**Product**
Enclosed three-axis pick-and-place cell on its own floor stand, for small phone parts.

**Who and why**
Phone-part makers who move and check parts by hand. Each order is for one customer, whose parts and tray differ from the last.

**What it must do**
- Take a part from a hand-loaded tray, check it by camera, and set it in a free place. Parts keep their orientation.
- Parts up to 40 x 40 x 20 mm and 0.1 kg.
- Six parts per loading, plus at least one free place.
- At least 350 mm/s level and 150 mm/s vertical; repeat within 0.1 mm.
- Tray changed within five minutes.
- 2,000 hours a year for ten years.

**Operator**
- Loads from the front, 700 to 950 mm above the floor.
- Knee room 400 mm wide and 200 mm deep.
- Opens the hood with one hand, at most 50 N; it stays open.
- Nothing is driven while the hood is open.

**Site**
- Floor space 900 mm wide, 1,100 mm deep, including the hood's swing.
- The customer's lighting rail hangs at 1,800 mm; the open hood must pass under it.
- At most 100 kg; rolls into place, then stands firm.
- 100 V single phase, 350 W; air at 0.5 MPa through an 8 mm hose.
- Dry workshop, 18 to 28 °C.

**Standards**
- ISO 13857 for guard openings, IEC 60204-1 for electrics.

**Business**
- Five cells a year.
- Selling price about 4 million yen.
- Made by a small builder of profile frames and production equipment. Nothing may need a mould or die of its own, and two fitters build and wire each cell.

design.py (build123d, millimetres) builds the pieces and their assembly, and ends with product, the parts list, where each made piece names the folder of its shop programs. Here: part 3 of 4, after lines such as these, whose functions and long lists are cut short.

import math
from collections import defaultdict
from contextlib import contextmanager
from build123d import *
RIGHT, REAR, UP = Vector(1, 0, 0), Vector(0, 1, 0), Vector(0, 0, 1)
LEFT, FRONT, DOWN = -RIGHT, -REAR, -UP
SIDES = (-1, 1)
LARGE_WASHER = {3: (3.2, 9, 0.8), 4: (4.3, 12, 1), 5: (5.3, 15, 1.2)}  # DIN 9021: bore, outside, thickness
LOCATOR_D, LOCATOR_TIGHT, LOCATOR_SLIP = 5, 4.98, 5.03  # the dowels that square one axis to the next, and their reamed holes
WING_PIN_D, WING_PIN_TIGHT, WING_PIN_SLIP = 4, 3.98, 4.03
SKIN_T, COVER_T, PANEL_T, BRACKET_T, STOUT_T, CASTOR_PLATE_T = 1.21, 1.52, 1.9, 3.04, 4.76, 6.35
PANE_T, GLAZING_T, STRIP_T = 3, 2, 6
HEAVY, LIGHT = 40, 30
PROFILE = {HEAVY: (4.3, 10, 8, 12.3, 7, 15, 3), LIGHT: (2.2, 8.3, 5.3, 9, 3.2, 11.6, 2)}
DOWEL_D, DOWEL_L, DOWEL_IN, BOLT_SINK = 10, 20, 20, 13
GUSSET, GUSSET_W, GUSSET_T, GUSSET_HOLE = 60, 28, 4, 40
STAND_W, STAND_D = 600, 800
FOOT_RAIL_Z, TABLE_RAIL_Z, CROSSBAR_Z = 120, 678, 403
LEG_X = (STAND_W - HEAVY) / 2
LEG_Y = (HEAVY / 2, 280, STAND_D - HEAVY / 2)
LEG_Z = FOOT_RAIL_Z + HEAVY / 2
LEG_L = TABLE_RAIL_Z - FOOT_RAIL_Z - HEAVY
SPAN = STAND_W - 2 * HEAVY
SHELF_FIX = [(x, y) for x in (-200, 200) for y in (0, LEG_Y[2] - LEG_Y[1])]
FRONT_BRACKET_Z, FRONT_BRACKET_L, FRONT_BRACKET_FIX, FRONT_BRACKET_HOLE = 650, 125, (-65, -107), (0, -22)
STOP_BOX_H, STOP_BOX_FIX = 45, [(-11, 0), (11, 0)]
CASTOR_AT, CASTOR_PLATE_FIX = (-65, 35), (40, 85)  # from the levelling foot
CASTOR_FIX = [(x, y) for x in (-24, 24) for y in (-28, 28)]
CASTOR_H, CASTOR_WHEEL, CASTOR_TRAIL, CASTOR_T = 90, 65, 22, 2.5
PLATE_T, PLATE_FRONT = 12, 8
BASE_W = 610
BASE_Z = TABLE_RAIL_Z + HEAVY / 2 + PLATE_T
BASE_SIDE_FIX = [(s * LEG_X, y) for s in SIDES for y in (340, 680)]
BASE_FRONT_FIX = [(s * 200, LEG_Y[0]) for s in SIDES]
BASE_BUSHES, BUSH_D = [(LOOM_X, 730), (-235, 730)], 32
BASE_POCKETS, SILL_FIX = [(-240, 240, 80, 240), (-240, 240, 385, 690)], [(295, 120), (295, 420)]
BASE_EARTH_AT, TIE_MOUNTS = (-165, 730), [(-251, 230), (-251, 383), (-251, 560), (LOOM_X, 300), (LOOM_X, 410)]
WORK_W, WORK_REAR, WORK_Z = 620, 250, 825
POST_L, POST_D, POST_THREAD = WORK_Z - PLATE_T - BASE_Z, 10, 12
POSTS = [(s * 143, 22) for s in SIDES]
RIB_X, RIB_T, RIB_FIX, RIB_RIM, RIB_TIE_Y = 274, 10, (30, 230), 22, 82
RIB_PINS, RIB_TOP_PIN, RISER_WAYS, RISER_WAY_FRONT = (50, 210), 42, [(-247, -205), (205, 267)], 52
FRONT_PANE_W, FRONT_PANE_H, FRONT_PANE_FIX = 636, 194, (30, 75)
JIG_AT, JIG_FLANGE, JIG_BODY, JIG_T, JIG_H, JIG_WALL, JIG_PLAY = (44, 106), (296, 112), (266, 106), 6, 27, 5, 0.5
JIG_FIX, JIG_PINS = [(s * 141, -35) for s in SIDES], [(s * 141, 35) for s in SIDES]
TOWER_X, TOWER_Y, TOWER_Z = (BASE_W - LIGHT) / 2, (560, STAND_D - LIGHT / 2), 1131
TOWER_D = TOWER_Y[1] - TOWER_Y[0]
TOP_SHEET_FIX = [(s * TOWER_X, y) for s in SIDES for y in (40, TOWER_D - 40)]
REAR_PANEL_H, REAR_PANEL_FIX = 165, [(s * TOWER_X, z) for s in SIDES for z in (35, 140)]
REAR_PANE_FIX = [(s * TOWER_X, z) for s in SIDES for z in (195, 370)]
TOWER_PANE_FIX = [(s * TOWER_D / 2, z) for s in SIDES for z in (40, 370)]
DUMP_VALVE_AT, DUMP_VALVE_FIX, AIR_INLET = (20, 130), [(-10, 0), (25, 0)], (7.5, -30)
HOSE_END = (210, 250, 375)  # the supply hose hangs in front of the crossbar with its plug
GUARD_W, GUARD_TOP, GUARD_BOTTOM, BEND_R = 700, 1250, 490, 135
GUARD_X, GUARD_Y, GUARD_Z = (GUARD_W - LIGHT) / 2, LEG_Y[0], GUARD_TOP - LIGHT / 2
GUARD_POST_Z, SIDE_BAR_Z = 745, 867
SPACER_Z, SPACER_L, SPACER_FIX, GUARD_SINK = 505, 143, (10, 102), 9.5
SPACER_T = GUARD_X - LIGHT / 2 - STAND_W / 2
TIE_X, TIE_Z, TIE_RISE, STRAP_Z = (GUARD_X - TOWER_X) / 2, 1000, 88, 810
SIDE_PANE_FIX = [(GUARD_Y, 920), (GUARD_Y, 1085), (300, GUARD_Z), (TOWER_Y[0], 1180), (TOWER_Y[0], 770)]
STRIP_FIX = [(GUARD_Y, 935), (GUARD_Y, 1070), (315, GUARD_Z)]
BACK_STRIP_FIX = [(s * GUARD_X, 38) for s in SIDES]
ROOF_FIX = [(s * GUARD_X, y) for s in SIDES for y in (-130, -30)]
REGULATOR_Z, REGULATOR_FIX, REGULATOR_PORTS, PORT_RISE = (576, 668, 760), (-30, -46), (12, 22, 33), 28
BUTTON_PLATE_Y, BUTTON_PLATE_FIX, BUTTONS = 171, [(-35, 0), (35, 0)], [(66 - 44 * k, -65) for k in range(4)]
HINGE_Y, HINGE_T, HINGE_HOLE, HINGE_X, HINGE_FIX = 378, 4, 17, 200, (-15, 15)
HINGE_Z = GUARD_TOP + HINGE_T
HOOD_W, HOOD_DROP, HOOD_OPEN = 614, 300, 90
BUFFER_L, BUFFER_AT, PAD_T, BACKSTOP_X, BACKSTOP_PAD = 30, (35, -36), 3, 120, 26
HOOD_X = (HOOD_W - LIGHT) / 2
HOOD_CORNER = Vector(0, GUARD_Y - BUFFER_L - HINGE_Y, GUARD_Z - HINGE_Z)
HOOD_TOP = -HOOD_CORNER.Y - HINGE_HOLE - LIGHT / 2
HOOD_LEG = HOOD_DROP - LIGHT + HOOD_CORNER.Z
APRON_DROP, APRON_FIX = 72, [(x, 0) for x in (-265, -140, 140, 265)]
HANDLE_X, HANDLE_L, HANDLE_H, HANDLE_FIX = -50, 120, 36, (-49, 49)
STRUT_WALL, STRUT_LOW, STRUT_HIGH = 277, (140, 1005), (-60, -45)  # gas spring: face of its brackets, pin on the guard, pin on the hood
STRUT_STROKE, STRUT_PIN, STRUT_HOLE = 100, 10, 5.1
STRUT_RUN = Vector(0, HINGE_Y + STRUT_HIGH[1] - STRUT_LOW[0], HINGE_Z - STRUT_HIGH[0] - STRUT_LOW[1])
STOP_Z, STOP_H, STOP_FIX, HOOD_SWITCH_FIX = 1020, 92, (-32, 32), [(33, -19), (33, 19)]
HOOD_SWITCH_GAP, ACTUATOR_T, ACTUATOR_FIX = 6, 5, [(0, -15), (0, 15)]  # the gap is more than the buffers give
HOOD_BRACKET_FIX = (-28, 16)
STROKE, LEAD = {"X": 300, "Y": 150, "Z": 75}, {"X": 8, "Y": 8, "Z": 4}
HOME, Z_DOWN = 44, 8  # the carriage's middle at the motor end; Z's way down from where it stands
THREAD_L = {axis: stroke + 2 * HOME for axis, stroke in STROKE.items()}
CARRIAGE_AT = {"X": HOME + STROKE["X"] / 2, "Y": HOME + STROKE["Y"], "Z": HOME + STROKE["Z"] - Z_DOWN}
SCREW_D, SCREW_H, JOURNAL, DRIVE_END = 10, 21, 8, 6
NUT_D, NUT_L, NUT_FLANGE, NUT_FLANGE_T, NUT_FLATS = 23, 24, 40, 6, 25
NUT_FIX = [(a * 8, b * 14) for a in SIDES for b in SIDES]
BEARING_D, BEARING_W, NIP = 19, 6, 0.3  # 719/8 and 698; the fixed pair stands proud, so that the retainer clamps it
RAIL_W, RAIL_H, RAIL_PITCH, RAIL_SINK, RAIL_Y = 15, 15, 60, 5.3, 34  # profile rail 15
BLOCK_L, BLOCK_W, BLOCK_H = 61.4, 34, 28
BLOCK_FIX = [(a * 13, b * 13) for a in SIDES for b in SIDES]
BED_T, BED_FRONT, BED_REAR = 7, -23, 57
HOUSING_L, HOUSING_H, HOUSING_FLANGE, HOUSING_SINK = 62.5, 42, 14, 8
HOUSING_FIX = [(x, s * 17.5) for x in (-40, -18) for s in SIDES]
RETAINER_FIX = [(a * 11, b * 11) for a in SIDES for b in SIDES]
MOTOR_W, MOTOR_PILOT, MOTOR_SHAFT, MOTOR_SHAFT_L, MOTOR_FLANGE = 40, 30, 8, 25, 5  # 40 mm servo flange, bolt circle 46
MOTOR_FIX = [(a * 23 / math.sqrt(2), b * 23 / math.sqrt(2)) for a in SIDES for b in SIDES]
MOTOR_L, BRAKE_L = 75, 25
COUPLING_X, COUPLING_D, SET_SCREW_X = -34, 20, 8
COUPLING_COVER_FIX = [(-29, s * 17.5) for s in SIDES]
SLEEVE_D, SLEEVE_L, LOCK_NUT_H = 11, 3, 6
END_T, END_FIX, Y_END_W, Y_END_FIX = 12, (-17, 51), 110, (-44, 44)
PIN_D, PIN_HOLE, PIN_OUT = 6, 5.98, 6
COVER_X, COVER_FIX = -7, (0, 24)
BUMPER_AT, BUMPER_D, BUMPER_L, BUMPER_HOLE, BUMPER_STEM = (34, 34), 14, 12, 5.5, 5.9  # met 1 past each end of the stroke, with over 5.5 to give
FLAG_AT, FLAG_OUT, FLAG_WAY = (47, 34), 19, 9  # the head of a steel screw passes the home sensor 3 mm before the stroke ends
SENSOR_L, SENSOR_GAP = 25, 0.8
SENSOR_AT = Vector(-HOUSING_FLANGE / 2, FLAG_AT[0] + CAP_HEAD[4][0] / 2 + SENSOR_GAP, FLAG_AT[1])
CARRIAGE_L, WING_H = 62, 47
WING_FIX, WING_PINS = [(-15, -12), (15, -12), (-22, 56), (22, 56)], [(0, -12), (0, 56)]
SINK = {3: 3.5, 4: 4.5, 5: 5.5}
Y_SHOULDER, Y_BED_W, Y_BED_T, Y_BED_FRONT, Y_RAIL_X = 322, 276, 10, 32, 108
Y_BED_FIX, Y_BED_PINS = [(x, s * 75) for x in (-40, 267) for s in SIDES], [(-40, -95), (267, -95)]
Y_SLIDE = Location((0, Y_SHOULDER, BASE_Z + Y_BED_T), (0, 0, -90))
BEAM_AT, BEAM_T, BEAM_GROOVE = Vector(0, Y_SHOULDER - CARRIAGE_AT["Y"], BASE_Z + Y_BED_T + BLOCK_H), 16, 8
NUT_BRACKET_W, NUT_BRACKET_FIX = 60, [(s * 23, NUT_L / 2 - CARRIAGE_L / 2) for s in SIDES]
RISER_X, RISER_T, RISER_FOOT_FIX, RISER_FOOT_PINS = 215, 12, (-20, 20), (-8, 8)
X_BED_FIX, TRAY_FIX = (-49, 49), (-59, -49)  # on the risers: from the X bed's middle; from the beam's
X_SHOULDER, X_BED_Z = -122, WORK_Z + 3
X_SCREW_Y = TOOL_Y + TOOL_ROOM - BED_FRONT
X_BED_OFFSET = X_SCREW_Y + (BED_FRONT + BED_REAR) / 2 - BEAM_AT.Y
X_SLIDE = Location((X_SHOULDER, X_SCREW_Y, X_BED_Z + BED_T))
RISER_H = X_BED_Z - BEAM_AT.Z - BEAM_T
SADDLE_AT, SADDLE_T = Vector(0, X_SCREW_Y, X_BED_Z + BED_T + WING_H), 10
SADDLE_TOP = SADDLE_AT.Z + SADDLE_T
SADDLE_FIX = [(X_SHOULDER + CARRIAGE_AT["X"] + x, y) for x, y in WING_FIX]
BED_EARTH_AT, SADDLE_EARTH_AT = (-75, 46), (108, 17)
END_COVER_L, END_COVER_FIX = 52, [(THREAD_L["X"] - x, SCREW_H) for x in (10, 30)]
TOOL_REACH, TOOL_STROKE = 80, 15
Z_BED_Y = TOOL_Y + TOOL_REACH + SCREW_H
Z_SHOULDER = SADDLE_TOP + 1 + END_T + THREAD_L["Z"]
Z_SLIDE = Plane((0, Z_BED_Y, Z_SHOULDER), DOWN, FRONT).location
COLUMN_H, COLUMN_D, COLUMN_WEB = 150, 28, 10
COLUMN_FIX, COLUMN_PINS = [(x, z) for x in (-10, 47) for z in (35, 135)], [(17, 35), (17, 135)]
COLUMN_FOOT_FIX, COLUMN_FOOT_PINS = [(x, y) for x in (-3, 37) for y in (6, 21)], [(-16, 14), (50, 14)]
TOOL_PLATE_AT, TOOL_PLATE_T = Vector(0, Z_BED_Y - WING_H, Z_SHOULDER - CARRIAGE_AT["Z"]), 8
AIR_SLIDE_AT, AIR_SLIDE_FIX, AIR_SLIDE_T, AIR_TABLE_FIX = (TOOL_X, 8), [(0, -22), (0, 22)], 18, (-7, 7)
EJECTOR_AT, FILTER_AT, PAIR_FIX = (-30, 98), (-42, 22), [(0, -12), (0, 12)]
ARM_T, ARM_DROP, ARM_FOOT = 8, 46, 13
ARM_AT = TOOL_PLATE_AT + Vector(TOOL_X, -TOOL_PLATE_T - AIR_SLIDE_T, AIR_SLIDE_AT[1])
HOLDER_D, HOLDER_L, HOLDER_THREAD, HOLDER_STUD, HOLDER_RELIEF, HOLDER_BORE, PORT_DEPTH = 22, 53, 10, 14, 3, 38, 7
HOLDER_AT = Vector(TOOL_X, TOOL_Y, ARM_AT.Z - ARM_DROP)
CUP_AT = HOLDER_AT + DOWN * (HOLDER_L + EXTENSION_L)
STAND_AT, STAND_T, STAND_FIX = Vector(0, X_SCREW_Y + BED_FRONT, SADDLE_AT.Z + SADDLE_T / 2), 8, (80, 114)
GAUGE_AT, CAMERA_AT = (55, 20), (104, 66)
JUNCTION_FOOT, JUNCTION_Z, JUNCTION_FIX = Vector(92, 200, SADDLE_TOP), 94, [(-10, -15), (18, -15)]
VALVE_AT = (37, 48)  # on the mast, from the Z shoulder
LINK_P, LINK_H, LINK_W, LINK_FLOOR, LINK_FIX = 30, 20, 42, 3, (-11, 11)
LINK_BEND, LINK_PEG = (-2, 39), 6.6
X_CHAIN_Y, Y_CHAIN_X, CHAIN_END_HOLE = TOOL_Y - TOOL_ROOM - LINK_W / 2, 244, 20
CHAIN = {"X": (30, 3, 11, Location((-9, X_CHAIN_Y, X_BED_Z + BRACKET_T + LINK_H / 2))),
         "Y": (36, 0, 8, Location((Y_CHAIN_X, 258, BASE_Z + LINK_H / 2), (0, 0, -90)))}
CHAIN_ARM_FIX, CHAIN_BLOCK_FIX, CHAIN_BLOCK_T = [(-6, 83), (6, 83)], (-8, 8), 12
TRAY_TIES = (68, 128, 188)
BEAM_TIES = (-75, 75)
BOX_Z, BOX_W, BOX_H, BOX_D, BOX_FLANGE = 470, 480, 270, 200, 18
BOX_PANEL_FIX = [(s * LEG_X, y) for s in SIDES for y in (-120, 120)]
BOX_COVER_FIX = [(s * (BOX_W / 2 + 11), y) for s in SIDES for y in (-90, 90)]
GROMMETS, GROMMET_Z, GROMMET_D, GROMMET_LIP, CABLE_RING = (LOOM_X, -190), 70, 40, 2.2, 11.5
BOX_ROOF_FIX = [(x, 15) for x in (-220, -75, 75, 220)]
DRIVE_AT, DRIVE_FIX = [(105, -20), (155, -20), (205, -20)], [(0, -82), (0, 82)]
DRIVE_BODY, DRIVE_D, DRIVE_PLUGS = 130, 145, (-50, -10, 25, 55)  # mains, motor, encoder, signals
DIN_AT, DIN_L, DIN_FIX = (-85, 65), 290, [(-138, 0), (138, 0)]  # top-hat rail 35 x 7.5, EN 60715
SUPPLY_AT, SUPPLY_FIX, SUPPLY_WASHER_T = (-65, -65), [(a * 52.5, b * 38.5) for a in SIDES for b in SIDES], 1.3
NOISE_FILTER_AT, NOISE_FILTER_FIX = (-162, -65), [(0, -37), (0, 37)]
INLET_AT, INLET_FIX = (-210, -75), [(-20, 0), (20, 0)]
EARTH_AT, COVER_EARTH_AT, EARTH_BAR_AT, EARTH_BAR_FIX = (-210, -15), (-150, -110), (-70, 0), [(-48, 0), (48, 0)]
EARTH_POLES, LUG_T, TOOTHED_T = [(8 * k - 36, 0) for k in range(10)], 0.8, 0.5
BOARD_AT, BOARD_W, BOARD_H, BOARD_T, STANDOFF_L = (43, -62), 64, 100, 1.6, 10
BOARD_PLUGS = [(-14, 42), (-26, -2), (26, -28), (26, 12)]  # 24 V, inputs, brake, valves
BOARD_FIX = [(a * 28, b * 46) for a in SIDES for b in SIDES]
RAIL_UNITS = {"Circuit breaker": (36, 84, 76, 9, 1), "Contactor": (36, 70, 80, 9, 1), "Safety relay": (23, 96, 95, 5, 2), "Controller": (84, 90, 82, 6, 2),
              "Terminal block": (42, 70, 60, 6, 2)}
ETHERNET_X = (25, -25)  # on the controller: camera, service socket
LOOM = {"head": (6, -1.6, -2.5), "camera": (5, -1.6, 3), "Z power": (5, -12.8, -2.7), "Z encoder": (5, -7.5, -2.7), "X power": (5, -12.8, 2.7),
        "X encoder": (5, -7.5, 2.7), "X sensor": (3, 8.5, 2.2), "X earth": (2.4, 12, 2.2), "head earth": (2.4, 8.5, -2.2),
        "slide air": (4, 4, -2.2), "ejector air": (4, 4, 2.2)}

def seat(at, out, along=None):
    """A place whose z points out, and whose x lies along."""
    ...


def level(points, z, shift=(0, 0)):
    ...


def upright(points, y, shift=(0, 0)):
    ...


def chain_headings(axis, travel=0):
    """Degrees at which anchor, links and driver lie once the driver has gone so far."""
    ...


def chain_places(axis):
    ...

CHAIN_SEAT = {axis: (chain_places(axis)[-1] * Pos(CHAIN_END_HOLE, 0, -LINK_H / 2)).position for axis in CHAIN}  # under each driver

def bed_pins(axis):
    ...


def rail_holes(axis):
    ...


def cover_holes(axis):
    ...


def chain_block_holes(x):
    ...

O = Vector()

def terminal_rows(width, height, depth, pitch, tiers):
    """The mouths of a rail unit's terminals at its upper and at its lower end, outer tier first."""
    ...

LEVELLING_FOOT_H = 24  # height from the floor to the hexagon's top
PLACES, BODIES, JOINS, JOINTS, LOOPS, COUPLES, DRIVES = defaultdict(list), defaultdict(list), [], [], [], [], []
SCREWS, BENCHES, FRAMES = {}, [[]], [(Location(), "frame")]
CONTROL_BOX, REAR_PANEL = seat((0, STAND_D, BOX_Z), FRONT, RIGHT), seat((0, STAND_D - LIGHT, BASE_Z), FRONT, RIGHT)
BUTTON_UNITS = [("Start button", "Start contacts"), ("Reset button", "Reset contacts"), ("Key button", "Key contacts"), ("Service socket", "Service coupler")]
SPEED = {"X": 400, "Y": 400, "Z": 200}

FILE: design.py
MOTOR_TORQUE, MOTOR_PEAK, EFFICIENCY = 0.19, 0.57, 0.9


@contextmanager
def within(place=Location(), body=None):
    """What follows is placed in this frame, on this body."""
    FRAMES.append((FRAMES[-1][0] * place, body or FRAMES[-1][1]))
    yield
    FRAMES.pop()


def point(at):
    return [round(v, 4) for v in (FRAMES[-1][0] * Pos(Vector(at))).position]


def direction(way):
    return [round(v, 6) for v in (FRAMES[-1][0] * Pos(Vector(way))).position - FRAMES[-1][0].position]


def copy(piece, place=Location(), body=None):
    PLACES[piece].append(FRAMES[-1][0] * place)
    name = f"{piece}-{len(PLACES[piece])}"
    BODIES[body or FRAMES[-1][1]].append(name)
    return name


def step(names, way=UP, travel=60, **more):
    BENCHES[-1].append({"put": names, "from": direction(way), "travel": travel, **more})
    return names


def put(piece, place=Location(), way=UP, travel=60, body=None):
    return step([copy(piece, place, body)], way, travel)[0]


@contextmanager
def group(name, way=UP, travel=60):
    """What follows is built on a bench of its own, then brought from this way."""
    BENCHES.append([])
    yield
    steps = BENCHES.pop()
    BENCHES[-1].append({"group": name, "steps": steps})
    step(["@" + name], way, travel)


def joint(name, kind, on, moves, at, axis, **more):
    JOINTS.append({"name": name, "type": kind, "on": on, "moves": moves, "at": point(at), "axis": direction(axis), **more})


def screws(kind, thread, length, points, out, sideways=None):
    """Those of the slides and of all that they carry go in with threadlocker."""
    piece = f"{kind} screw M{thread}x{length}"
    SCREWS[piece] = {"bought": f"{'ISO4762' if kind == 'Cap' else 'ISO7380'} M{thread}x{length}"} | ({"finish": "zinc steel"} if kind == "Button" else {})
    names = [copy(piece, seat(at, out)) for at in points]
    if sideways:
        BENCHES[-1].append({"put": names, "path": [direction(move) for move in (out * (length + 2), *sideways)]})
    else:
        step(names, out, length + 2)


def slot_nuts(points, out, along, size):
    """Hammer nuts under these points of a profile's face: dropped in, then turned a quarter."""
    for at in points:
        under = Vector(at) - out * PROFILE[size][0]
        step([copy("Slot nut", seat(under, out, along))], out, 12, turn={"at": point(under), "axis": direction(out), "angle": 90})


def slot_screws(points, out, t, size, sideways=None):
    length = next(n for n in (8, 10, 12, 14, 16) if n >= t + PROFILE[size][0] + 3.5)
    screws("Button", 5, length, [Vector(at) + out * t for at in points], out, sideways)


def pane_washers(thread, points, out, t):
    """Spread the screws' load on acrylic to under 9 MPa: M5 get 1 N m, M4 0.6 N m, M3 0.25 N m, and all a nylon patch. Gives the grip."""
    step([copy(f"Large washer M{thread}", seat(Vector(at) + out * t, out)) for at in points], out, 4)
    return t + LARGE_WASHER[thread][2]


def panel(piece, place, holes, t, along=REAR, size=LIGHT):
    """A flat piece screwed to slots that run along."""
    with within(place):
        slot_nuts(level(holes, 0), UP, along, size)
        name = put(piece, travel=20)
        grip = pane_washers(5, level(holes, 0), UP, t) if PIECES[piece]["material"] == "acrylic" else t
        slot_screws(level(holes, 0), UP, grip, size)
    return name


def slid_bar(piece, place, length, way, travel, ends=(0, 1)):
    """A bar whose end screws slide into their slots from this way."""
    with group(f"{piece.lower()} {len(PLACES[piece]) + 1}", way, travel), within(place):
        name = put(piece)
        for end in ends:
            out = UP if end else DOWN
            screws("Button", 8, 20, [Vector(0, 0, end * length) + out * PROFILE[HEAVY if "leg" in piece.lower() else LIGHT][0]], out)
    return name


def gusset(corner, a, b, size, free, tapped=False):
    """In the corner of two faces that run along a and b; the first may be a tapped plate."""
    on_a, on_b = Vector(corner) + a * GUSSET_HOLE, Vector(corner) + b * GUSSET_HOLE
    if not tapped:
        slot_nuts([on_a], b, a, size)
    slot_nuts([on_b], a, b, size)
    put("Gusset", seat(corner, a.cross(b), a), (a + b).normalized(), 20)
    slot_screws([on_a], b, GUSSET_T, HEAVY if tapped else size, [b * 25, free * 60])
    slot_screws([on_b], a, GUSSET_T, size, [a * 25, free * 60])


def pressed(piece, place, into, way, travel=20, body=None):
    name = put(piece, place, way, travel, body)
    JOINS.append([name, into, "press"])
    return name


def dowels(points, out, into, piece="Dowel pin", d=LOCATOR_D):
    """Pressed by half their length into a face."""
    for at in points:
        pressed(piece, seat(Vector(at) - out * d, out, RIGHT), into, out)


def earth_lug(at, turn=0):
    """Takes one wire; its washer bites through the anodising and locks the joint."""
    with within(Location(at, (0, 0, turn))):
        put("Toothed washer")
        put("Earth lug", Pos(0, 0, TOOTHED_T))
        screws("Button", 4, 8, [UP * (TOOTHED_T + LUG_T)], UP)


def build_stand():
    for s, hand in zip(SIDES, ("Left", "Right")):
        with group(f"side frame {s + 2}", RIGHT * s), within(Pos(s * LEG_X, 0, 0)):
            rails = [put(f"{hand} foot rail", seat((0, 0, FOOT_RAIL_Z), REAR, RIGHT * s))]
            for y, piece in zip(LEG_Y[::-1], ("Leg", "Middle leg", "Leg")):
                slid_bar(piece, seat((0, y, LEG_Z), UP, RIGHT * s), LEG_L, FRONT, y + HEAVY)
            rails.append(put("Side rail", seat((0, 0, TABLE_RAIL_Z), REAR, RIGHT * s), FRONT, STAND_D))
            for rail, z in zip(rails, (FOOT_RAIL_Z, TABLE_RAIL_Z)):
                for y, out in ((0, FRONT), (STAND_D, REAR)):
                    pressed("End cap 40", seat((0, y, z), out, RIGHT), rail, out)
            for y in LEG_Y[:2]:
                gusset((0, y + HEAVY / 2, LEG_Z + LEG_L), REAR, DOWN, HEAVY, RIGHT * s)
            gusset((0, LEG_Y[1] - HEAVY / 2, LEG_Z), FRONT, UP, HEAVY, RIGHT * s)
        if s < 0:
            bars = [("Cross rail", y, TABLE_RAIL_Z) for y in LEG_Y] + [("Crossbar", y, FOOT_RAIL_Z) for y in LEG_Y[1:]] + [("Crossbar", LEG_Y[1], CROSSBAR_Z)]
            step([copy(piece, seat((-SPAN / 2, y, z), RIGHT, DOWN)) for piece, y, z in bars], RIGHT)
        step([copy("Cross dowel", seat((s * (SPAN / 2 - DOWEL_IN), y, z), FRONT, RIGHT)) for _, y, z in bars], FRONT, 35)
        screws("Cap", 6, 55, [(s * (STAND_W / 2 - BOLT_SINK), y, z) for _, y, z in bars], RIGHT * s)
    panel("Shelf", Pos(0, LEG_Y[1], FOOT_RAIL_Z + LIGHT / 2), SHELF_FIX, PANEL_T, RIGHT)
    for s in SIDES:
        with within(Pos(s * LEG_X, 0, FRONT_BRACKET_Z)):
            holes = [(0, 0, z) for z in FRONT_BRACKET_FIX]
            slot_nuts(holes, FRONT, UP, HEAVY)
            put("Front bracket", way=FRONT)
            slot_screws(holes, FRONT, BRACKET_T, HEAVY)


def build_castors():
    under = FOOT_RAIL_Z - HEAVY / 2
    for n, (s, e) in enumerate([(s, e) for e in (1, -1) for s in SIDES], 1):
        with within(Pos(s * LEG_X, LEG_Y[0 if e > 0 else 2], under - CASTOR_PLATE_T)):
            holes = [(0, e * y, CASTOR_PLATE_T) for y in CASTOR_PLATE_FIX]
            slot_nuts(holes, DOWN, REAR, HEAVY)
            put("Castor plate", seat((0, 0, CASTOR_PLATE_T * (s * e < 0)), UP * (s * e), RIGHT * s), DOWN, 20)
            slot_screws(holes, DOWN, CASTOR_PLATE_T, HEAVY)
            with within(Pos(s * CASTOR_AT[0], e * CASTOR_AT[1], 0)):
                fork, wheel, axle = f"castor fork {n}", f"castor wheel {n}", (0, e * CASTOR_TRAIL, CASTOR_WHEEL / 2 - CASTOR_H)
                step([copy("Castor top"), copy("Castor fork", Rot(0, 0, -90 * e), fork), copy("Castor wheel", seat(axle, RIGHT), wheel)], DOWN)
                for side, pair in zip(SIDES, (CASTOR_FIX[:2], CASTOR_FIX[2:])):
                    screws("Button", 6, 10, level(pair, -CASTOR_T), DOWN, [RIGHT * side * 15, DOWN * CASTOR_H])
                joint(fork, "hinge", "frame", fork, O, UP)
                joint(wheel, "hinge", fork, wheel, axle, RIGHT)
            with group(f"foot {n}", DOWN, 15):
                step([copy(piece, Pos(0, 0, CASTOR_PLATE_T - under + LEVELLING_FOOT_H)) for piece in ("Foot stud", "Foot base")])
                put("Nut M10", seat(O, DOWN), travel=20)


def build_control_box():
    with within(CONTROL_BOX):
        slot_nuts(level(BOX_PANEL_FIX, 0), DOWN, REAR, HEAVY)
        with group("control box", DOWN, BOX_D + 20):
            put("Control panel", Pos(0, 0, -STOUT_T))
            step([copy(piece, Pos(*SUPPLY_AT)) for piece in ("Power supply", "Power supply terminals")])
            step([copy("Supply washer", seat(at, DOWN)) for at in level(SUPPLY_FIX, -STOUT_T, SUPPLY_AT)], DOWN, 10)
            screws("Button", 3, 8, level(SUPPLY_FIX, -STOUT_T - SUPPLY_WASHER_T, SUPPLY_AT), DOWN)  # they may enter the supply by 2 mm
            put("Mains inlet", seat((*INLET_AT, -STOUT_T), DOWN, LEFT), DOWN)
            screws("Button", 3, 8, level(INLET_FIX, -STOUT_T - 3, INLET_AT), DOWN)
            for unit, at, fix in [("Noise filter", NOISE_FILTER_AT, NOISE_FILTER_FIX), *(("Servo drive", at, DRIVE_FIX) for at in DRIVE_AT)]:
                step([copy(piece, Pos(*at)) for piece in (unit, f"{unit} terminals")])
                screws("Button", 4, 8, level(fix, 3, at), UP)
            earth_lug((*EARTH_AT, 0))
            put("Earth bar", Pos(*EARTH_BAR_AT))
            screws("Button", 4, 12, level(EARTH_BAR_FIX, 8, EARTH_BAR_AT), UP)
            rail, x = put("DIN rail", Pos(*DIN_AT)), DIN_AT[0] - 131
            screws("Button", 4, 6, level(DIN_FIX, 1, DIN_AT), UP)
            for piece in ("Circuit breaker", "Contactor", "Contactor", "Safety relay", "Controller", "Terminal block"):
                width = RAIL_UNITS[piece][0]
                JOINS.append([put(piece, Pos(x + width / 2, DIN_AT[1])), rail, "snap"])
                x += width + 1
            step([copy("Standoff", Pos(at)) for at in level(BOARD_FIX, 0, BOARD_AT)])
            put("Interface board", Pos(*BOARD_AT, STANDOFF_L))
            screws("Button", 3, 6, level(BOARD_FIX, STANDOFF_L + BOARD_T, BOARD_AT), UP)
            with within(Pos(0, BOX_H / 2)):
                roof = put("Control roof")
                screws("Button", 4, 6, level(BOX_ROOF_FIX, COVER_T), UP)
                for hand, x in zip(("Right", "Left"), GROMMETS):
                    pressed(f"{hand} grommet", seat((x, COVER_T, GROMMET_Z), REAR, RIGHT), roof, REAR)
            with group("control cover", UP, BOX_D):
                put("Control cover")
                screws("Button", 4, 8, level([COVER_EARTH_AT], BOX_D), UP)
                with within(seat((*COVER_EARTH_AT, BOX_D - SKIN_T), DOWN, RIGHT)):
                    for piece, z in (("Toothed washer", 0), ("Earth lug", TOOTHED_T), ("Nut M4", TOOTHED_T + LUG_T)):
                        put(piece, Pos(0, 0, z), travel=10)
            screws("Button", 4, 6, level(BOX_COVER_FIX, SKIN_T), UP)
        slot_screws(level(BOX_PANEL_FIX, 0), DOWN, STOUT_T, HEAVY)
    place = seat((-STAND_W / 2, BUTTON_PLATE_Y, TABLE_RAIL_Z), LEFT, FRONT)
    panel("Button plate", place, BUTTON_PLATE_FIX, BRACKET_T, RIGHT, HEAVY)
    for (front, back), at in zip(BUTTON_UNITS, BUTTONS):
        with within(place * Pos(*at, BRACKET_T)):
            put(front)
            put(back, way=DOWN, travel=20)
    with within(Pos(-LEG_X, FRONT_BRACKET_HOLE[1], FRONT_BRACKET_Z)):
        with group("emergency stop"):
            put("Emergency stop contacts")
            put("Emergency stop button", Pos(0, 0, STOP_BOX_H))
        screws("Button", 4, 8, level(STOP_BOX_FIX, -BRACKET_T), DOWN)


def build_table():
    slot_nuts(level(BASE_SIDE_FIX, BASE_Z - PLATE_T), UP, REAR, HEAVY)
    slot_nuts(level(BASE_FRONT_FIX, BASE_Z - PLATE_T), UP, RIGHT, HEAVY)
    with group("table"), within(Pos(0, 0, BASE_Z)):
        base = put("Base plate")
        dowels([(y, Y_SHOULDER - x, 0) for x, y in Y_BED_PINS] + [(s * RIB_X, y, 0) for s in SIDES for y in RIB_PINS], UP, base)
        step([copy("Table rib", Pos(s * RIB_X, 0)) for s in SIDES] + [copy("Table post", Pos(*at)) for at in POSTS])
        screws("Cap", 5, 16, level(POSTS + [(s * RIB_X, y) for s in SIDES for y in RIB_FIX], SINK[5] - PLATE_T), DOWN)
        for n, s in enumerate(SIDES, 1):
            dowels([(s * RIB_X, RIB_TOP_PIN, POST_L)], UP, f"Table rib-{n}")
        posts = [(s * TOWER_X, y) for s in SIDES for y in TOWER_Y]
        step([copy("Tower post", Pos(*at)) for at in posts])
        screws("Button", 8, 20, level(posts, 5 - PLATE_T), DOWN)
        for at in BASE_BUSHES:
            JOINS.append([put("Cable bush", Pos(*at), travel=20), base, "snap"])
        for at in TIE_MOUNTS:
            JOINS.append([put("Cable tie mount", Pos(*at)), base, "glue"])
        JOINS.append([put("Cable tie mount", Location((-RIB_X, RIB_TIE_Y, RIB_RIM), (0, 0, 90)), LEFT), "Table rib-1", "glue"])
        earth_lug((*BASE_EARTH_AT, 0), 180)
    screws("Cap", 5, 16, level(BASE_SIDE_FIX + BASE_FRONT_FIX, BASE_Z - SINK[5]), UP)


def build_tower():
    front, inner, under = TOWER_Y[0] - LIGHT / 2, TOWER_X - LIGHT / 2, TOWER_Z - LIGHT / 2
    panel("Rear panel", REAR_PANEL, REAR_PANEL_FIX, PANEL_T)
    panel("Rear pane", REAR_PANEL, REAR_PANE_FIX, PANE_T)
    with within(REAR_PANEL * Pos(*DUMP_VALVE_AT, PANEL_T)):
        put("Dump valve")
        screws("Button", 3, 10, level(DUMP_VALVE_FIX, 3), UP, [UP * 35])
        step([copy("Lock nut M3", seat(at, DOWN)) for at in level(DUMP_VALVE_FIX, -PANEL_T)], DOWN, 10)
    rails = [put("Tower rail", seat((s * TOWER_X, front, TOWER_Z), REAR, RIGHT), REAR, TOWER_D + LIGHT) for s in SIDES]
    for y, way in zip(TOWER_Y, (FRONT, REAR)):
        slid_bar("Tower beam", seat((-inner, y, TOWER_Z), RIGHT, UP), 2 * inner, way, 40)
    for s, rail in zip(SIDES, rails):
        for y, out in ((front, FRONT), (STAND_D, REAR)):
            pressed("End cap 30", seat((s * TOWER_X, y, TOWER_Z), out, RIGHT), rail, out)
        gusset((s * inner, TOWER_Y[0], under), LEFT * s, DOWN, LIGHT, FRONT)
        gusset((s * TOWER_X, front, BASE_Z), FRONT, UP, LIGHT, RIGHT * s, tapped=True)
        panel("Tower pane", seat((s * BASE_W / 2, sum(TOWER_Y) / 2, BASE_Z), RIGHT * s, REAR * s), TOWER_PANE_FIX, PANE_T)
    panel("Top sheet", Pos(0, TOWER_Y[0], TOWER_Z + LIGHT / 2), TOP_SHEET_FIX, SKIN_T)


def on_screw(x, turn=0):
    """A place on a slide's screw, z along it and y up."""
    return seat((x, 0, SCREW_H), RIGHT, REAR) * Rot(0, 0, turn)


def fit_guide(axis, y):
    put(f"{axis} rail", Pos(0, y))
    screws("Cap", 4, 16, [(x, y, RAIL_H - RAIL_SINK) for x in rail_holes(axis)], UP)
    put("Guide block", Pos(CARRIAGE_AT[axis], y), RIGHT, THREAD_L[axis], f"{axis} carriage")


def fit_bearing(kind, x, screw, spindle):
    """Tight on the screw. At the motor the retainer clamps the outer rings; the far one floats in its block."""
    inner, _ = step([copy(f"{kind} inner ring", on_screw(x), spindle), copy(f"{kind} outer ring", on_screw(x))], RIGHT, 40)
    JOINS.append([inner, screw, "press"])

def fit_drive(axis, holder, holder_place, end_piece, end_fix, turn=0):
    """Screw, nut, bearings, coupling, motor, bumpers and home sensor of one slide."""
    fixed, carriage, spindle = FRAMES[-1][1], f"{axis} carriage", f"{axis} screw"
    flange, end = CARRIAGE_AT[axis] + CARRIAGE_L / 2, THREAD_L[axis]
    housing, block = copy("Motor housing"), copy(end_piece, Pos(end, 0))
    for at in bed_pins(axis):
        pressed("Bed pin", Pos(Vector(at) + UP * (PIN_OUT - 2 * PIN_D)), f"{axis} bed-1", UP, 60)
    with group(f"{axis} screw set"):
        screw, nut = step([copy(f"{axis} ball screw", on_screw(NIP), spindle), copy(f"{axis} ball nut", on_screw(flange, turn), carriage)])
        held = put(holder, holder_place, LEFT, flange + 40, carriage)
        if holder == "Carriage":
            with within(holder_place, carriage):
                dowels(level(WING_PINS, WING_H), UP, held, "Wing pin", WING_PIN_D)
        with within(on_screw(flange, turn), carriage):  # tightened last, with the carriage fast on its guide and run to the motor end
            screws("Button", 4, 12, level(NUT_FIX, NUT_FLANGE_T), UP)  # low heads, so that the bumper meets first
        with group(f"{axis} fixed bearing", LEFT, 40):
            step([housing])
            for n in (2, 1):
                fit_bearing("Fixed bearing", NIP - n * BEARING_W, screw, spindle)
            with within(on_screw(NIP)):
                put("Bearing retainer")
                screws("Cap", 3, 8, level(RETAINER_FIX, BRACKET_T), UP)  # 0.3 N m, crosswise: more would dish the retainer
            pressed("Bumper", seat((0, *BUMPER_AT), RIGHT), housing, RIGHT)
            put("Home sensor", seat(SENSOR_AT, REAR), REAR, 10)
            put("Sensor nut", seat((SENSOR_AT.X, BED_REAR, SENSOR_AT.Z), REAR), REAR, SENSOR_L)
        put("Bearing sleeve", on_screw(NIP - 2 * BEARING_W - SLEEVE_L), LEFT, body=spindle)
        put("Lock nut", on_screw(NIP - 2 * BEARING_W - SLEEVE_L - LOCK_NUT_H), LEFT, body=spindle)
        fit_bearing("Floating bearing", NIP + end, screw, spindle)
        put("Circlip", on_screw(NIP + end + BEARING_W + 0.05), RIGHT, 10, spindle)
        with group(f"{axis} end block", RIGHT, 20):
            step([block])
            pressed("Bumper", seat((end, *BUMPER_AT), LEFT), block, LEFT)
    screws("Cap", 4, 40, level(HOUSING_FIX + [(end + END_T / 2, y) for y in end_fix], HOUSING_H - HOUSING_SINK), UP)
    with within(on_screw(COUPLING_X), spindle):
        step([copy("Screw hub"), copy("Coupling spider"), copy("Motor hub", Rot(0, 180, 0))], DOWN, 45)
    with within(on_screw(-HOUSING_L)):
        kind = "Brake servo" if axis == "Z" else "Servo"
        motor = step([copy(f"{kind} motor"), copy(f"{kind} shaft", body=spindle)], DOWN, 30)
        screws("Cap", 4, 12, level(MOTOR_FIX, -MOTOR_FLANGE), DOWN)
    step([copy("Set screw", Pos(COUPLING_X + s * SET_SCREW_X, 0, SCREW_H + d / 2 + 5.5), spindle) for s, d in zip(SIDES, (MOTOR_SHAFT, DRIVE_END))], UP, 20)
    put("Coupling cover", Pos(0, 0, HOUSING_H))
    screws("Button", 3, 6, level(COUPLING_COVER_FIX, HOUSING_H + COVER_T), UP)
    sign = 1 if axis == "X" else -1
    joint(axis, "slide", fixed, carriage, (CARRIAGE_AT[axis], 0, SCREW_H), RIGHT * sign, range=sorted(sign * (HOME + run - CARRIAGE_AT[axis]) for run in (0,
            STROKE[axis])))
    joint(spindle, "hinge", fixed, spindle, (0, 0, SCREW_H), RIGHT * sign)
    COUPLES.append({"follows": spindle, "drive": axis, "ratio": -360 / LEAD[axis], "between": [screw, nut], "unit": True})
    thrust = 2000 * math.pi * EFFICIENCY / LEAD[axis]
    DRIVES.append({"joint": axis, "by": motor, "rated": int(MOTOR_TORQUE * thrust), "peak": int(MOTOR_PEAK * thrust), "speed": SPEED[axis], "brake": axis == "Z"})


def fit_flag(face, out):
    """The screw that the home sensor sees; its nut keeps the setting."""
    with group(f"flag {len(PLACES['Nut M4'])}", out, 10):
        screws("Cap", 4, 25, [Vector(face) + out * FLAG_OUT], out)
        put("Nut M4", seat(face, out), -out, 15)


def fit_channel_slide(axis):
    """The X and the Z slide share all but their lengths."""
    put(f"{axis} bed")
    fit_guide(axis, RAIL_Y)
    fit_drive(axis, "Carriage", Pos(CARRIAGE_AT[axis], 0), "End block", END_FIX)
    with within(body=f"{axis} carriage"):
        screws("Cap", 4, 12, level(BLOCK_FIX, HOUSING_H - 6.3, (CARRIAGE_AT[axis], RAIL_Y)), UP)
        fit_flag((CARRIAGE_AT[axis] - CARRIAGE_L / 2, *FLAG_AT), LEFT)
    put(f"{axis} cover", Pos(0, 0, HOUSING_H))
    screws("Button", 3, 6, level(cover_holes(axis)[2 * (axis == "Z"):], HOUSING_H + COVER_T), UP)


def chain_bodies(axis):
    return ["Y carriage" if axis == "X" else "frame", *(f"{axis} chain {k + 1}" for k in range(CHAIN[axis][2])), f"{axis} carriage"]


def fit_chain(axis, driver_screw):
    places, headings, bodies = chain_places(axis), chain_headings(axis), chain_bodies(axis)
    with within(places[0], bodies[0]):
        put("Chain anchor", way=DOWN, travel=20)
        screws("Button", 3, 6, [(CHAIN_END_HOLE, y, LINK_H / 2 - LINK_FLOOR) for y in LINK_FIX], DOWN)
    with within(places[-1], bodies[-1]):
        put("Chain driver", travel=20)
        screws("Button", 3, driver_screw, [(CHAIN_END_HOLE, y, LINK_FLOOR - LINK_H / 2) for y in LINK_FIX], UP)
        LOOPS.append({"between": bodies[-2:], "at": point(O), "axis": direction(REAR)})
    for k in range(1, len(places) - 1):
        with within(places[k], bodies[k]):
            BENCHES[-1].append({"put": [copy("Chain link")], "in_place": "opened"})  # its cheeks spring over the last link's pins
            bent = headings[k - 1] - headings[k]
            joint(bodies[k], "hinge", bodies[k - 1], bodies[k], O, REAR, range=[end - bent for end in LINK_BEND], limp=k > 1)


def build_y_axis():
    with within(Y_SLIDE):
        with group("Y slide"):
            put("Y bed")
            for s in SIDES:
                fit_guide("Y", s * Y_RAIL_X)
            fit_drive("Y", "Y nut bracket", Location((CARRIAGE_AT["Y"] + CARRIAGE_L / 2, 0, SCREW_H), (0, 0, 90)), "Y end block", Y_END_FIX, 90)
        screws("Cap", 5, 16, level(Y_BED_FIX, -SINK[5]), UP)
    with within(Pos(BEAM_AT), "Y carriage"):
        with group("Y beam"):
            beam = put("Y beam")
            for s in SIDES:
                dowels([(s * RISER_X, y, BEAM_T) for y in RISER_FOOT_PINS], UP, beam)
                riser = put("Riser", Pos(s * RISER_X, 0, BEAM_T))
                dowels([(s * RISER_X, X_BED_OFFSET, BEAM_T + RISER_H)], UP, riser)
            screws("Cap", 5, 16, [(s * RISER_X, y, 9) for s in SIDES for y in RISER_FOOT_FIX], DOWN)
            fit_flag((FLAG_AT[0], CARRIAGE_L / 2, FLAG_AT[1] - BLOCK_H), REAR)
        screws("Cap", 4, 16, [at for s in SIDES for at in level(BLOCK_FIX, BEAM_T - 4.3, (s * Y_RAIL_X, 0))], UP)
        screws("Cap", 5, 16, level(NUT_BRACKET_FIX, BEAM_T), UP)
        for x in BEAM_TIES:
            JOINS.append([put("Cable tie mount", Location((x, 0, BEAM_T), (0, 0, 90))), beam, "glue"])
    with within(body="Y carriage"):
        put("Chain block", Pos(CHAIN_SEAT["Y"]))
        screws("Cap", 4, 16, chain_block_holes(RISER_X - RISER_T / 2 + SINK[4]), LEFT, [LEFT * 10, UP * 60])
    fit_chain("Y", 10)


def build_work_plate():
    with group("work plate", UP, 80), within(Pos(0, 0, WORK_Z)):
        dowels(level(JIG_PINS, -JIG_T, JIG_AT), UP, put("Work plate"))
        with within(Pos(*JIG_AT)):  # later it lifts out with Y parked at the rear
            put("Jig")
            screws("Button", 4, 8, level(JIG_FIX, -3), UP)
    screws("Cap", 5, 16, level(POSTS + [(s * RIB_X, y) for s in SIDES for y in RIB_FIX], WORK_Z - SINK[5]), UP)


def build_x_axis():
    with within(body="Y carriage"):
        with group("X slide"), within(X_SLIDE):
            fit_channel_slide("X")
            earth_lug((*BED_EARTH_AT, 0), 90)
            with within(seat((0, BED_FRONT, 0), FRONT, RIGHT)):
                put("X end cover")
                screws("Button", 3, 6, level(END_COVER_FIX, COVER_T), UP)
        with within(Pos(0, BEAM_AT.Y, X_BED_Z)):
            screws("Cap", 5, 16, [(s * RISER_X, X_BED_OFFSET + y, BED_T) for s in SIDES for y in X_BED_FIX], UP)
            tray = put("Chain tray")
            screws("Button", 4, 10, [(s * RISER_X, y, BRACKET_T) for s in SIDES for y in TRAY_FIX], UP)
        for x in TRAY_TIES:
            JOINS.append([put("Cable tie mount", Location((x, X_CHAIN_Y, X_BED_Z + BRACKET_T), (0, 0, 90))), tray, "glue"])


def build_head():
    back = Z_BED_Y + BED_T
    with within(body="X carriage"):
        with group("saddle"):
            saddle = put("Saddle", Pos(SADDLE_AT))
            with within(Pos(0, back, SADDLE_TOP)):
                dowels(level(COLUMN_FOOT_PINS, 0), UP, saddle)
                dowels(upright(COLUMN_PINS, 0), FRONT, put("Z column"))
            screws("Cap", 5, 16, level(COLUMN_FOOT_FIX, SADDLE_AT.Z + SINK[5], (0, back)), DOWN)
            earth_lug(SADDLE_AT + Vector(*SADDLE_EARTH_AT, SADDLE_T))
        screws("Cap", 4, 12, level(SADDLE_FIX, SADDLE_TOP - SINK[4], (0, X_SCREW_Y)), UP)
        with group("Z slide", FRONT, 120):
            with within(Z_SLIDE):
                fit_channel_slide("Z")
            with within(seat((0, Z_BED_Y - HOUSING_H - COVER_T, Z_SHOULDER), FRONT, RIGHT)):
                put("Valve mast")
                screws("Button", 3, 12, [(x, -COVER_X, STOUT_T) for x in COVER_FIX], UP)
                put("Head valves", Pos(*VALVE_AT, STOUT_T))
                screws("Button", 3, 8, level(PAIR_FIX, STOUT_T + 3, VALVE_AT), UP)
        screws("Cap", 5, 16, upright(COLUMN_FIX, back + COLUMN_WEB, (0, SADDLE_TOP)), REAR)
    with within(body="Z carriage"):
        face = seat(TOOL_PLATE_AT + FRONT * TOOL_PLATE_T, FRONT, RIGHT)
        with group("tool plate", FRONT):
            put("Tool plate", Pos(TOOL_PLATE_AT))
            with within(face):
                slide = step([copy("Air slide body", Pos(*AIR_SLIDE_AT)), copy("Air slide table", Pos(*AIR_SLIDE_AT), "tool")])
                screws("Cap", 3, 8, level(AIR_SLIDE_FIX, SINK[3] - TOOL_PLATE_T, AIR_SLIDE_AT), DOWN)
                for piece, at in (("Vacuum ejector", EJECTOR_AT), ("Vacuum filter", FILTER_AT)):
                    put(piece, Pos(*at))
                    screws("Cap", 3, 8, level(PAIR_FIX, 3, at), UP)
        with within(face):
            screws("Cap", 4, 12, [(y, x, -SINK[4]) for x, y in WING_FIX], UP)
    with within(body="tool"):
        with group("tool", FRONT):
            put("Tool arm", Pos(ARM_AT))
            put("Tool holder", Pos(HOLDER_AT), DOWN)
            put("Cup extension", Pos(CUP_AT), DOWN)
            step([copy(piece, Pos(CUP_AT)) for piece in ("Cup spigot", "Suction cup")], DOWN)
            put("Push-in fitting", Pos(HOLDER_AT + UP * HOLDER_STUD))
        screws("Cap", 3, 8, [ARM_AT + Vector(x, SINK[3] - ARM_T, 0) for x in AIR_TABLE_FIX], FRONT)
    joint("tool", "slide", "Z carriage", "tool", ARM_AT, UP, range=[-TOOL_STROKE, 0])
    DRIVES.append({"joint": "tool", "by": slide, "rated": 21, "peak": 28, "speed": 200})
    with within(body="X carriage"):
        with group("camera stand", FRONT):
            put("Camera stand", Pos(STAND_AT))
            with within(seat(STAND_AT + FRONT * STAND_T, FRONT, RIGHT)):
                put("Air gauge", Pos(*GAUGE_AT))
                put("Camera", Pos(*CAMERA_AT))
                screws("Cap", 3, 8, level(PAIR_FIX, SINK[3] - STAND_T, CAMERA_AT), DOWN)
        screws("Cap", 4, 12, [STAND_AT + Vector(x, SINK[4] - STAND_T, 0) for x in STAND_FIX], FRONT)
        with within(Pos(JUNCTION_FOOT)):
            put("Junction bracket")
            screws("Button", 4, 8, level(JUNCTION_FIX, BRACKET_T), UP)
            put("Junction box", seat((0, -BRACKET_T, JUNCTION_Z), FRONT, RIGHT))
            screws("Button", 3, 10, upright(PAIR_FIX, 0, (0, JUNCTION_Z)), REAR)
        with within(Pos(CHAIN_SEAT["X"])):
            put("Chain arm", way=FRONT)
            screws("Button", 4, 10, level(CHAIN_ARM_FIX, SADDLE_TOP + BRACKET_T - CHAIN_SEAT["X"].Z), UP)
    fit_chain("X", 6)


def rail_nuts(points, out):
    """In a side of the guard, whose slots stand upright but for the top one."""
    for at in points:
        slot_nuts([at], out, REAR if at[2] == GUARD_Z else UP, LIGHT)


def build_guard():
    with within(seat((0, PLATE_FRONT, BASE_Z), FRONT, RIGHT)):
        put("Front pane", way=REAR, travel=FRONT_PANE_H)
        holes = [(s * RIB_X, z) for s in SIDES for z in FRONT_PANE_FIX]
        screws("Button", 3, 10, level(holes, pane_washers(3, holes, UP, PANE_T)), UP)
    inner = GUARD_X - LIGHT / 2
    for s, hand in zip(SIDES, ("Left", "Right")):
        out, x, heights = RIGHT * s, s * GUARD_X, [SPACER_Z + z for z in SPACER_FIX]
        slot_nuts([(s * STAND_W / 2, LEG_Y[0], z) for z in heights], out, UP, HEAVY)
        put("Guard spacer", Pos(s * (STAND_W + SPACER_T) / 2, GUARD_Y, SPACER_Z), out)
        with group(f"{hand.lower()} guard side", out):
            rail = put(f"{hand} curved rail", Pos(x, GUARD_Y, GUARD_Z))
            slid_bar("Guard post", Pos(x, TOWER_Y[0], GUARD_POST_Z), GUARD_TOP - LIGHT - GUARD_POST_Z, REAR, 50, ends=[1])
            slid_bar("Side bar", seat((x, GUARD_Y + LIGHT / 2, SIDE_BAR_Z), REAR, RIGHT), TOWER_Y[0] - GUARD_Y - LIGHT, DOWN, SIDE_BAR_Z - GUARD_BOTTOM + LIGHT)
            holes = [(s * inner, y, z) for y, z in STRIP_FIX]
            rail_nuts(holes, -out)
            put("Gap strip", seat((s * inner - STRIP_T * (s > 0), 0, 0), RIGHT, REAR), -out, 20)
            slot_screws(holes, -out, pane_washers(5, holes, -out, STRIP_T), LIGHT)
            with within(Pos(x, GUARD_Y + LIGHT / 2, STOP_Z)):
                holes = [(0, 0, z) for z in STOP_FIX]
                slot_nuts(holes, REAR, UP, LIGHT)
                put(f"{hand} stop bracket", way=REAR)
                slot_screws(holes, REAR, STOUT_T, LIGHT)
                put("Hood buffer", seat((-s * BUFFER_AT[0], 0, BUFFER_AT[1]), FRONT), FRONT)
                put("Nut M4", seat((-s * BUFFER_AT[0], STOUT_T, BUFFER_AT[1]), REAR), REAR, 10)
                if s < 0:
                    put("Hood switch", seat((HOOD_SWITCH_FIX[0][0], STOUT_T, 0), REAR, RIGHT), REAR)
                    screws("Button", 3, 8, upright(HOOD_SWITCH_FIX, STOUT_T + 3), REAR)
        screws("Cap", 5, 50, [(s * (GUARD_W / 2 - GUARD_SINK), GUARD_Y, z) for z in heights], out)
        middle, face = s * (GUARD_X - TIE_X), TOWER_Y[0] - LIGHT / 2
        for piece, z, rises in (("Tie plate", TIE_Z, (0, TIE_RISE)), ("Tie strap", STRAP_Z, [0])):
            holes = [(middle + a * TIE_X, face, z + rise) for a in SIDES for rise in rises]
            slot_nuts(holes, FRONT, UP, LIGHT)
            put(piece, seat((middle, face - BRACKET_T * (s < 0), z), FRONT * s, out), FRONT, 20)
            slot_screws(holes, FRONT, BRACKET_T, LIGHT)
    for y in (HINGE_Y + HINGE_HOLE, TOWER_Y[0]):
        slid_bar("Guard beam", seat((-inner, y, GUARD_Z), RIGHT, UP), 2 * inner, REAR, TOWER_Y[0] + 60 - y)
    for s, hand in zip(SIDES, ("Left", "Right")):
        pressed("End cap 30", seat((s * GUARD_X, GUARD_Y + TOWER_Y[0], GUARD_Z), REAR, RIGHT), f"{hand} curved rail-1", REAR)
    for z in REGULATOR_Z:
        with within(seat((GUARD_W / 2, GUARD_Y, z), RIGHT, REAR)):
            holes = [(0, y, 0) for y in REGULATOR_FIX]
            slot_nuts(holes, UP, REAR, LIGHT)
            step([copy(f"Regulator {part}") for part in ("body", "gauge", "fitting")])
            slot_screws(holes, UP, 3, LIGHT)


def build_hood():
    lifted, ends = Location((0, HINGE_Y, HINGE_Z), (-HOOD_OPEN, 0, 0)), (((0, HOOD_TOP, 0), REAR, UP), ((0, 0, -HOOD_LEG), DOWN, FRONT))
    with within(lifted, "hood"), group("hood", FRONT):
        with within(Pos(HOOD_CORNER)):
            put("Hood glazing")
            for s in SIDES:
                put("Hood bar", Pos(s * HOOD_X, 0), RIGHT * s)
            for end, out, face in ends:
                screws("Button", 8, 20, [Vector(end) + RIGHT * s * HOOD_X + out * PROFILE[LIGHT][0] for s in SIDES], out)
                put("Hood crossbar", seat(Vector(end) + out * LIGHT / 2 + LEFT * HOOD_W / 2, RIGHT, face), RIGHT, HOOD_W)
        with within(seat((HANDLE_X, HOOD_CORNER.Y, -HOOD_DROP), DOWN, RIGHT)):
            slot_nuts([(x, 0, 0) for x in HANDLE_FIX], UP, RIGHT, LIGHT)
            put("Handle")
            screws("Cap", 5, 16, [(x, 0, 9.5) for x in HANDLE_FIX], UP)
        panel("Hood apron", seat(HOOD_CORNER + Vector(0, LIGHT / 2, -HOOD_LEG - LIGHT / 2), REAR, LEFT), APRON_FIX, PANE_T, RIGHT)
        panel("Hood actuator", seat((-HOOD_X, HOOD_CORNER.Y + LIGHT / 2, STOP_Z - HINGE_Z), REAR, LEFT), ACTUATOR_FIX, ACTUATOR_T)
        for s, hand in zip(SIDES, ("Left", "Right")):
            with within(Pos(s * HOOD_X, STRUT_HIGH[0], -HINGE_T - LIGHT)):
                holes = [(0, y, 0) for y in HOOD_BRACKET_FIX]
                slot_nuts(holes, DOWN, REAR, LIGHT)
                put(f"{hand} hood bracket", way=DOWN)
                slot_screws(holes, DOWN, BRACKET_T, LIGHT)
    with within(lifted * Pos(HOOD_CORNER), "hood"):
        for n, (end, out, face) in enumerate(ends, 1):
            JOINS.append([put("Glazing gasket", seat(end, face.cross(out), face), -out, 20), f"Hood crossbar-{n}", "snap"])
    for s in SIDES:
        with within(Pos(s * HINGE_X, HINGE_Y, HINGE_Z)):
            leaves = [("Fixed hinge leaf", Location(), "frame"), ("Hood hinge leaf", Rot(-HOOD_OPEN, 0, 180), "hood")]
            holes = [(x, HINGE_HOLE, -HINGE_T) for x in HINGE_FIX]
            for _, place, body in leaves:
                with within(place, body):
                    slot_nuts(holes, UP, RIGHT, LIGHT)
            step([copy(*leaf) for leaf in leaves], (UP + REAR).normalized(), 20)
            for _, place, body in leaves:
                with within(place, body):
                    slot_screws(holes, UP, HINGE_T, LIGHT)
        with within(Pos(s * BACKSTOP_X, HINGE_Y + HINGE_HOLE, GUARD_TOP)):
            holes = [(x, 0, 0) for x in HINGE_FIX]
            slot_nuts(holes, UP, RIGHT, LIGHT)
            with group(f"backstop {s + 2}", REAR):
                stop = put("Backstop")
                JOINS.append([put("Hood pad", seat((0, PAD_T - HINGE_HOLE - HINGE_T, HINGE_T + BACKSTOP_PAD), REAR), FRONT), stop, "glue"])
            slot_screws(holes, UP, BRACKET_T, LIGHT)
    joint("hood", "hinge", "frame", "hood", (0, HINGE_Y, HINGE_Z), RIGHT, range=[0, HOOD_OPEN], holds_by=["Gas spring tube-1", "Gas spring rod-1"])
    along = STRUT_RUN.normalized()
    for s, hand in zip(SIDES, ("left", "right")):
        rod, tube = f"{hand} spring rod", f"{hand} spring tube"
        low = Vector(s * (STRUT_WALL - STRUT_PIN / 2), *STRUT_LOW)
        high = low + STRUT_RUN
        step([copy("Gas spring rod", seat(low, along, RIGHT), rod), *(copy(f"Gas spring {part}", seat(high, -along, RIGHT), tube) for part in ("tube",
                "extension", "nut"))], LEFT * s, 20)
        for eye, body, t, nut in ((low, "frame", STOUT_T, "Nut M5"), (high, "hood", BRACKET_T, "Lock nut M5")):
            wall = eye + RIGHT * s * STRUT_PIN / 2
            put("Shoulder screw", seat(wall, LEFT * s), LEFT * s, 25, body)
            put(nut, seat(wall + RIGHT * s * t, RIGHT * s), RIGHT * s, 8, body)
        joint(rod, "hinge", "frame", rod, low, RIGHT)
        joint(tube, "slide", rod, tube, low + STRUT_RUN / 2, along, range=[-STRUT_STROKE, 0])
        LOOPS.append({"between": [tube, "hood"], "at": point(high), "axis": direction(RIGHT)})


def build_panes():
    for s in SIDES:
        put("Sill", seat((0, 0, BASE_Z + PANE_T * (s < 0)), UP * s, RIGHT * s), UP, 20)
        holes = [(s * x, y) for x, y in SILL_FIX]
        screws("Button", 4, 10, level(holes, BASE_Z + pane_washers(4, level(holes, BASE_Z), UP, PANE_T)), UP)
        holes = [(s * GUARD_W / 2, y, z) for y, z in SIDE_PANE_FIX]
        rail_nuts(holes, RIGHT * s)
        pane = copy("Side pane", seat((s * GUARD_W / 2 - PANE_T * (s < 0), 0, 0), RIGHT, REAR))
        BENCHES[-1].append({"put": [pane], "path": [direction(move) for move in (RIGHT * s * 2, UP * 90, RIGHT * s * 60)]})  # let down behind the regulators
        slot_screws(holes, RIGHT * s, pane_washers(5, holes, RIGHT * s, PANE_T), LIGHT)
    panel("Back strip", seat((0, TOWER_Y[0] + LIGHT / 2, TOWER_Z + LIGHT / 2), REAR, LEFT), BACK_STRIP_FIX, PANE_T)
    panel("Roof pane", Pos(0, TOWER_Y[0], GUARD_TOP), ROOF_FIX, PANE_T)
    put("Air plug", Pos(HOSE_END), DOWN, 30)


def copies(piece, shape):
    return [place * shape for place in PLACES[piece]]


# Cables and tubes

CABLES = []
BLACK, PALE, EARTH = "black rubber", "#dcdcc8 plastic", "green plastic"
LIVE, NEUTRAL, PLUS, MINUS = "brown plastic", "blue plastic", "red plastic", "dark grey plastic"
X_LANES = {"X power": (-228, 221), "X encoder": (-241, 227), "X sensor": (-234, 240), "X earth": (-234, 233)}  # where they rise through the work plate
# The terminals in use at the upper and at the lower end of each unit; a cable of several cores is drawn to the first of its terminals
BLOCK_WAYS = "0V 24V head-0V head-24V reset Z-home slide-up slide-down gripped valves-24V slide suck blow"
TERMINALS = {"Circuit breaker": ("L-drives L-supply N-supply N-drives", "L - - N"), "Contactor": ("L-in 21 N-in A2", "L-out 22 N-out A1"),
             "Safety relay": ("stop-1 stop-2 test-1 test-2 hood-1 hood-2 hood-24V hood-0V", "0V 24V out-1 out-2 out-3 reset status"),
             "Controller": ("X-home Y-home Z-home slide-up slide-down gripped start key status X-ready Y-ready Z-ready",
                            "0V 24V brake slide suck blow dump X-pulse X-way X-on Y-pulse Y-way Y-on Z-pulse Z-way Z-on"),
             "Terminal block": (BLOCK_WAYS, BLOCK_WAYS)}
BOX_LANE, BOX_TOP = STAND_D - BOX_D + 15, BOX_Z + BOX_H / 2


def lead(body, *corners):
    """Points and headings of a cable that sweeps round these corners."""
    at = [Vector(corner) for corner in corners]
    runs = [b - a for a, b in zip(at, at[1:])]
    spots = [(at[0], runs[0])]
    for k, (before, after) in enumerate(zip(runs, runs[1:]), 1):
        cut = min(60, before.length / (1 + (k > 1)), after.length / (1 + (k + 1 < len(runs))))
        spots += [(at[k] - before.normalized() * cut, before), (at[k] + after.normalized() * cut, after)]
    spots.append((at[-1], runs[-1]))
    return [[body, point(p), direction(way.normalized())] for k, (p, way) in enumerate(spots) if not k or (p - spots[k - 1][0]).length > 0.5]


def cable(d, finish, *leads):
    CABLES.append({"d": d, "finish": finish, "through": sum(leads, [])})


def on(name, x, y, z, out=None):
    """A point of a copy; with a way out, also the point that this leads to."""
    piece, number = name.rsplit("-", 1)
    at = (PLACES[piece][int(number) - 1] * Pos(x, y, z)).position
    return [at, at + Vector(out)] if out else at


def in_chain(axis, strand):
    places, (_, across, up) = chain_places(axis), LOOM[strand]
    across, spots = across if axis == "X" else -across, []
    for place, body in zip(places, chain_bodies(axis)):
        with within(place):
            spots.append([body, point((LINK_P / 2, across, -up)), direction(RIGHT)])
    return spots


def terminal(unit, name, lower=False):
    """The terminal block has each way at both ends: the machine's cables come to the upper one."""
    piece = unit.rsplit("-", 1)[0]
    rows = [dict(zip(names.split(), row)) for names, row in zip(TERMINALS[piece], terminal_rows(*RAIL_UNITS[piece]))]
    x, y, z = next(row[name] for row in rows[lower:] if name in row)
    return on(unit, x, y, z - 3)


def ethernet(k):
    return on("Controller-1", ETHERNET_X[k], 0, RAIL_UNITS["Controller"][2] - 11)


def board_plug(k, along=0):
    return on("Interface board-1", BOARD_PLUGS[k][0], BOARD_PLUGS[k][1] + along, BOARD_T)


def drive_plug(axis, k, x=-7):
    return on(f"Servo drive-{'XYZ'.index(axis) + 1}", x, DRIVE_PLUGS[k], DRIVE_D)


def motor_plug(motor, kind, out):
    length = MOTOR_L + BRAKE_L * motor.startswith("Brake")
    return on(motor, MOTOR_W / 2 + 8, 0, -30 if kind == "power" else 11 - length, out)[::-1]


def sensor_lead(n, out):
    return on(f"Home sensor-{n}", 0, 0, SENSOR_L, out)[::-1]


def earth_pole(k):
    return on("Earth bar-1", *EARTH_POLES[k], 4)


def lug_lead(n, out):
    return on(f"Earth lug-{n}", 18, 0, 2.6, out)


def wire(a, b, finish, d=2.4):
    y = min(a.Y, b.Y, STAND_D - RAIL_UNITS["Safety relay"][2]) - 18
    cable(d, finish, lead("frame", a, (a.X, y, a.Z), (b.X, y, b.Z), b))


def out_of_box(start, spot):
    """From a terminal, along the cover, over the units and up through a grommet."""
    under = BOX_TOP - 21
    return [start, (start.X, BOX_LANE, start.Z), (spot.X, BOX_LANE, under), (spot.X, spot.Y, under), (spot.X, spot.Y, BOX_TOP + 26)]
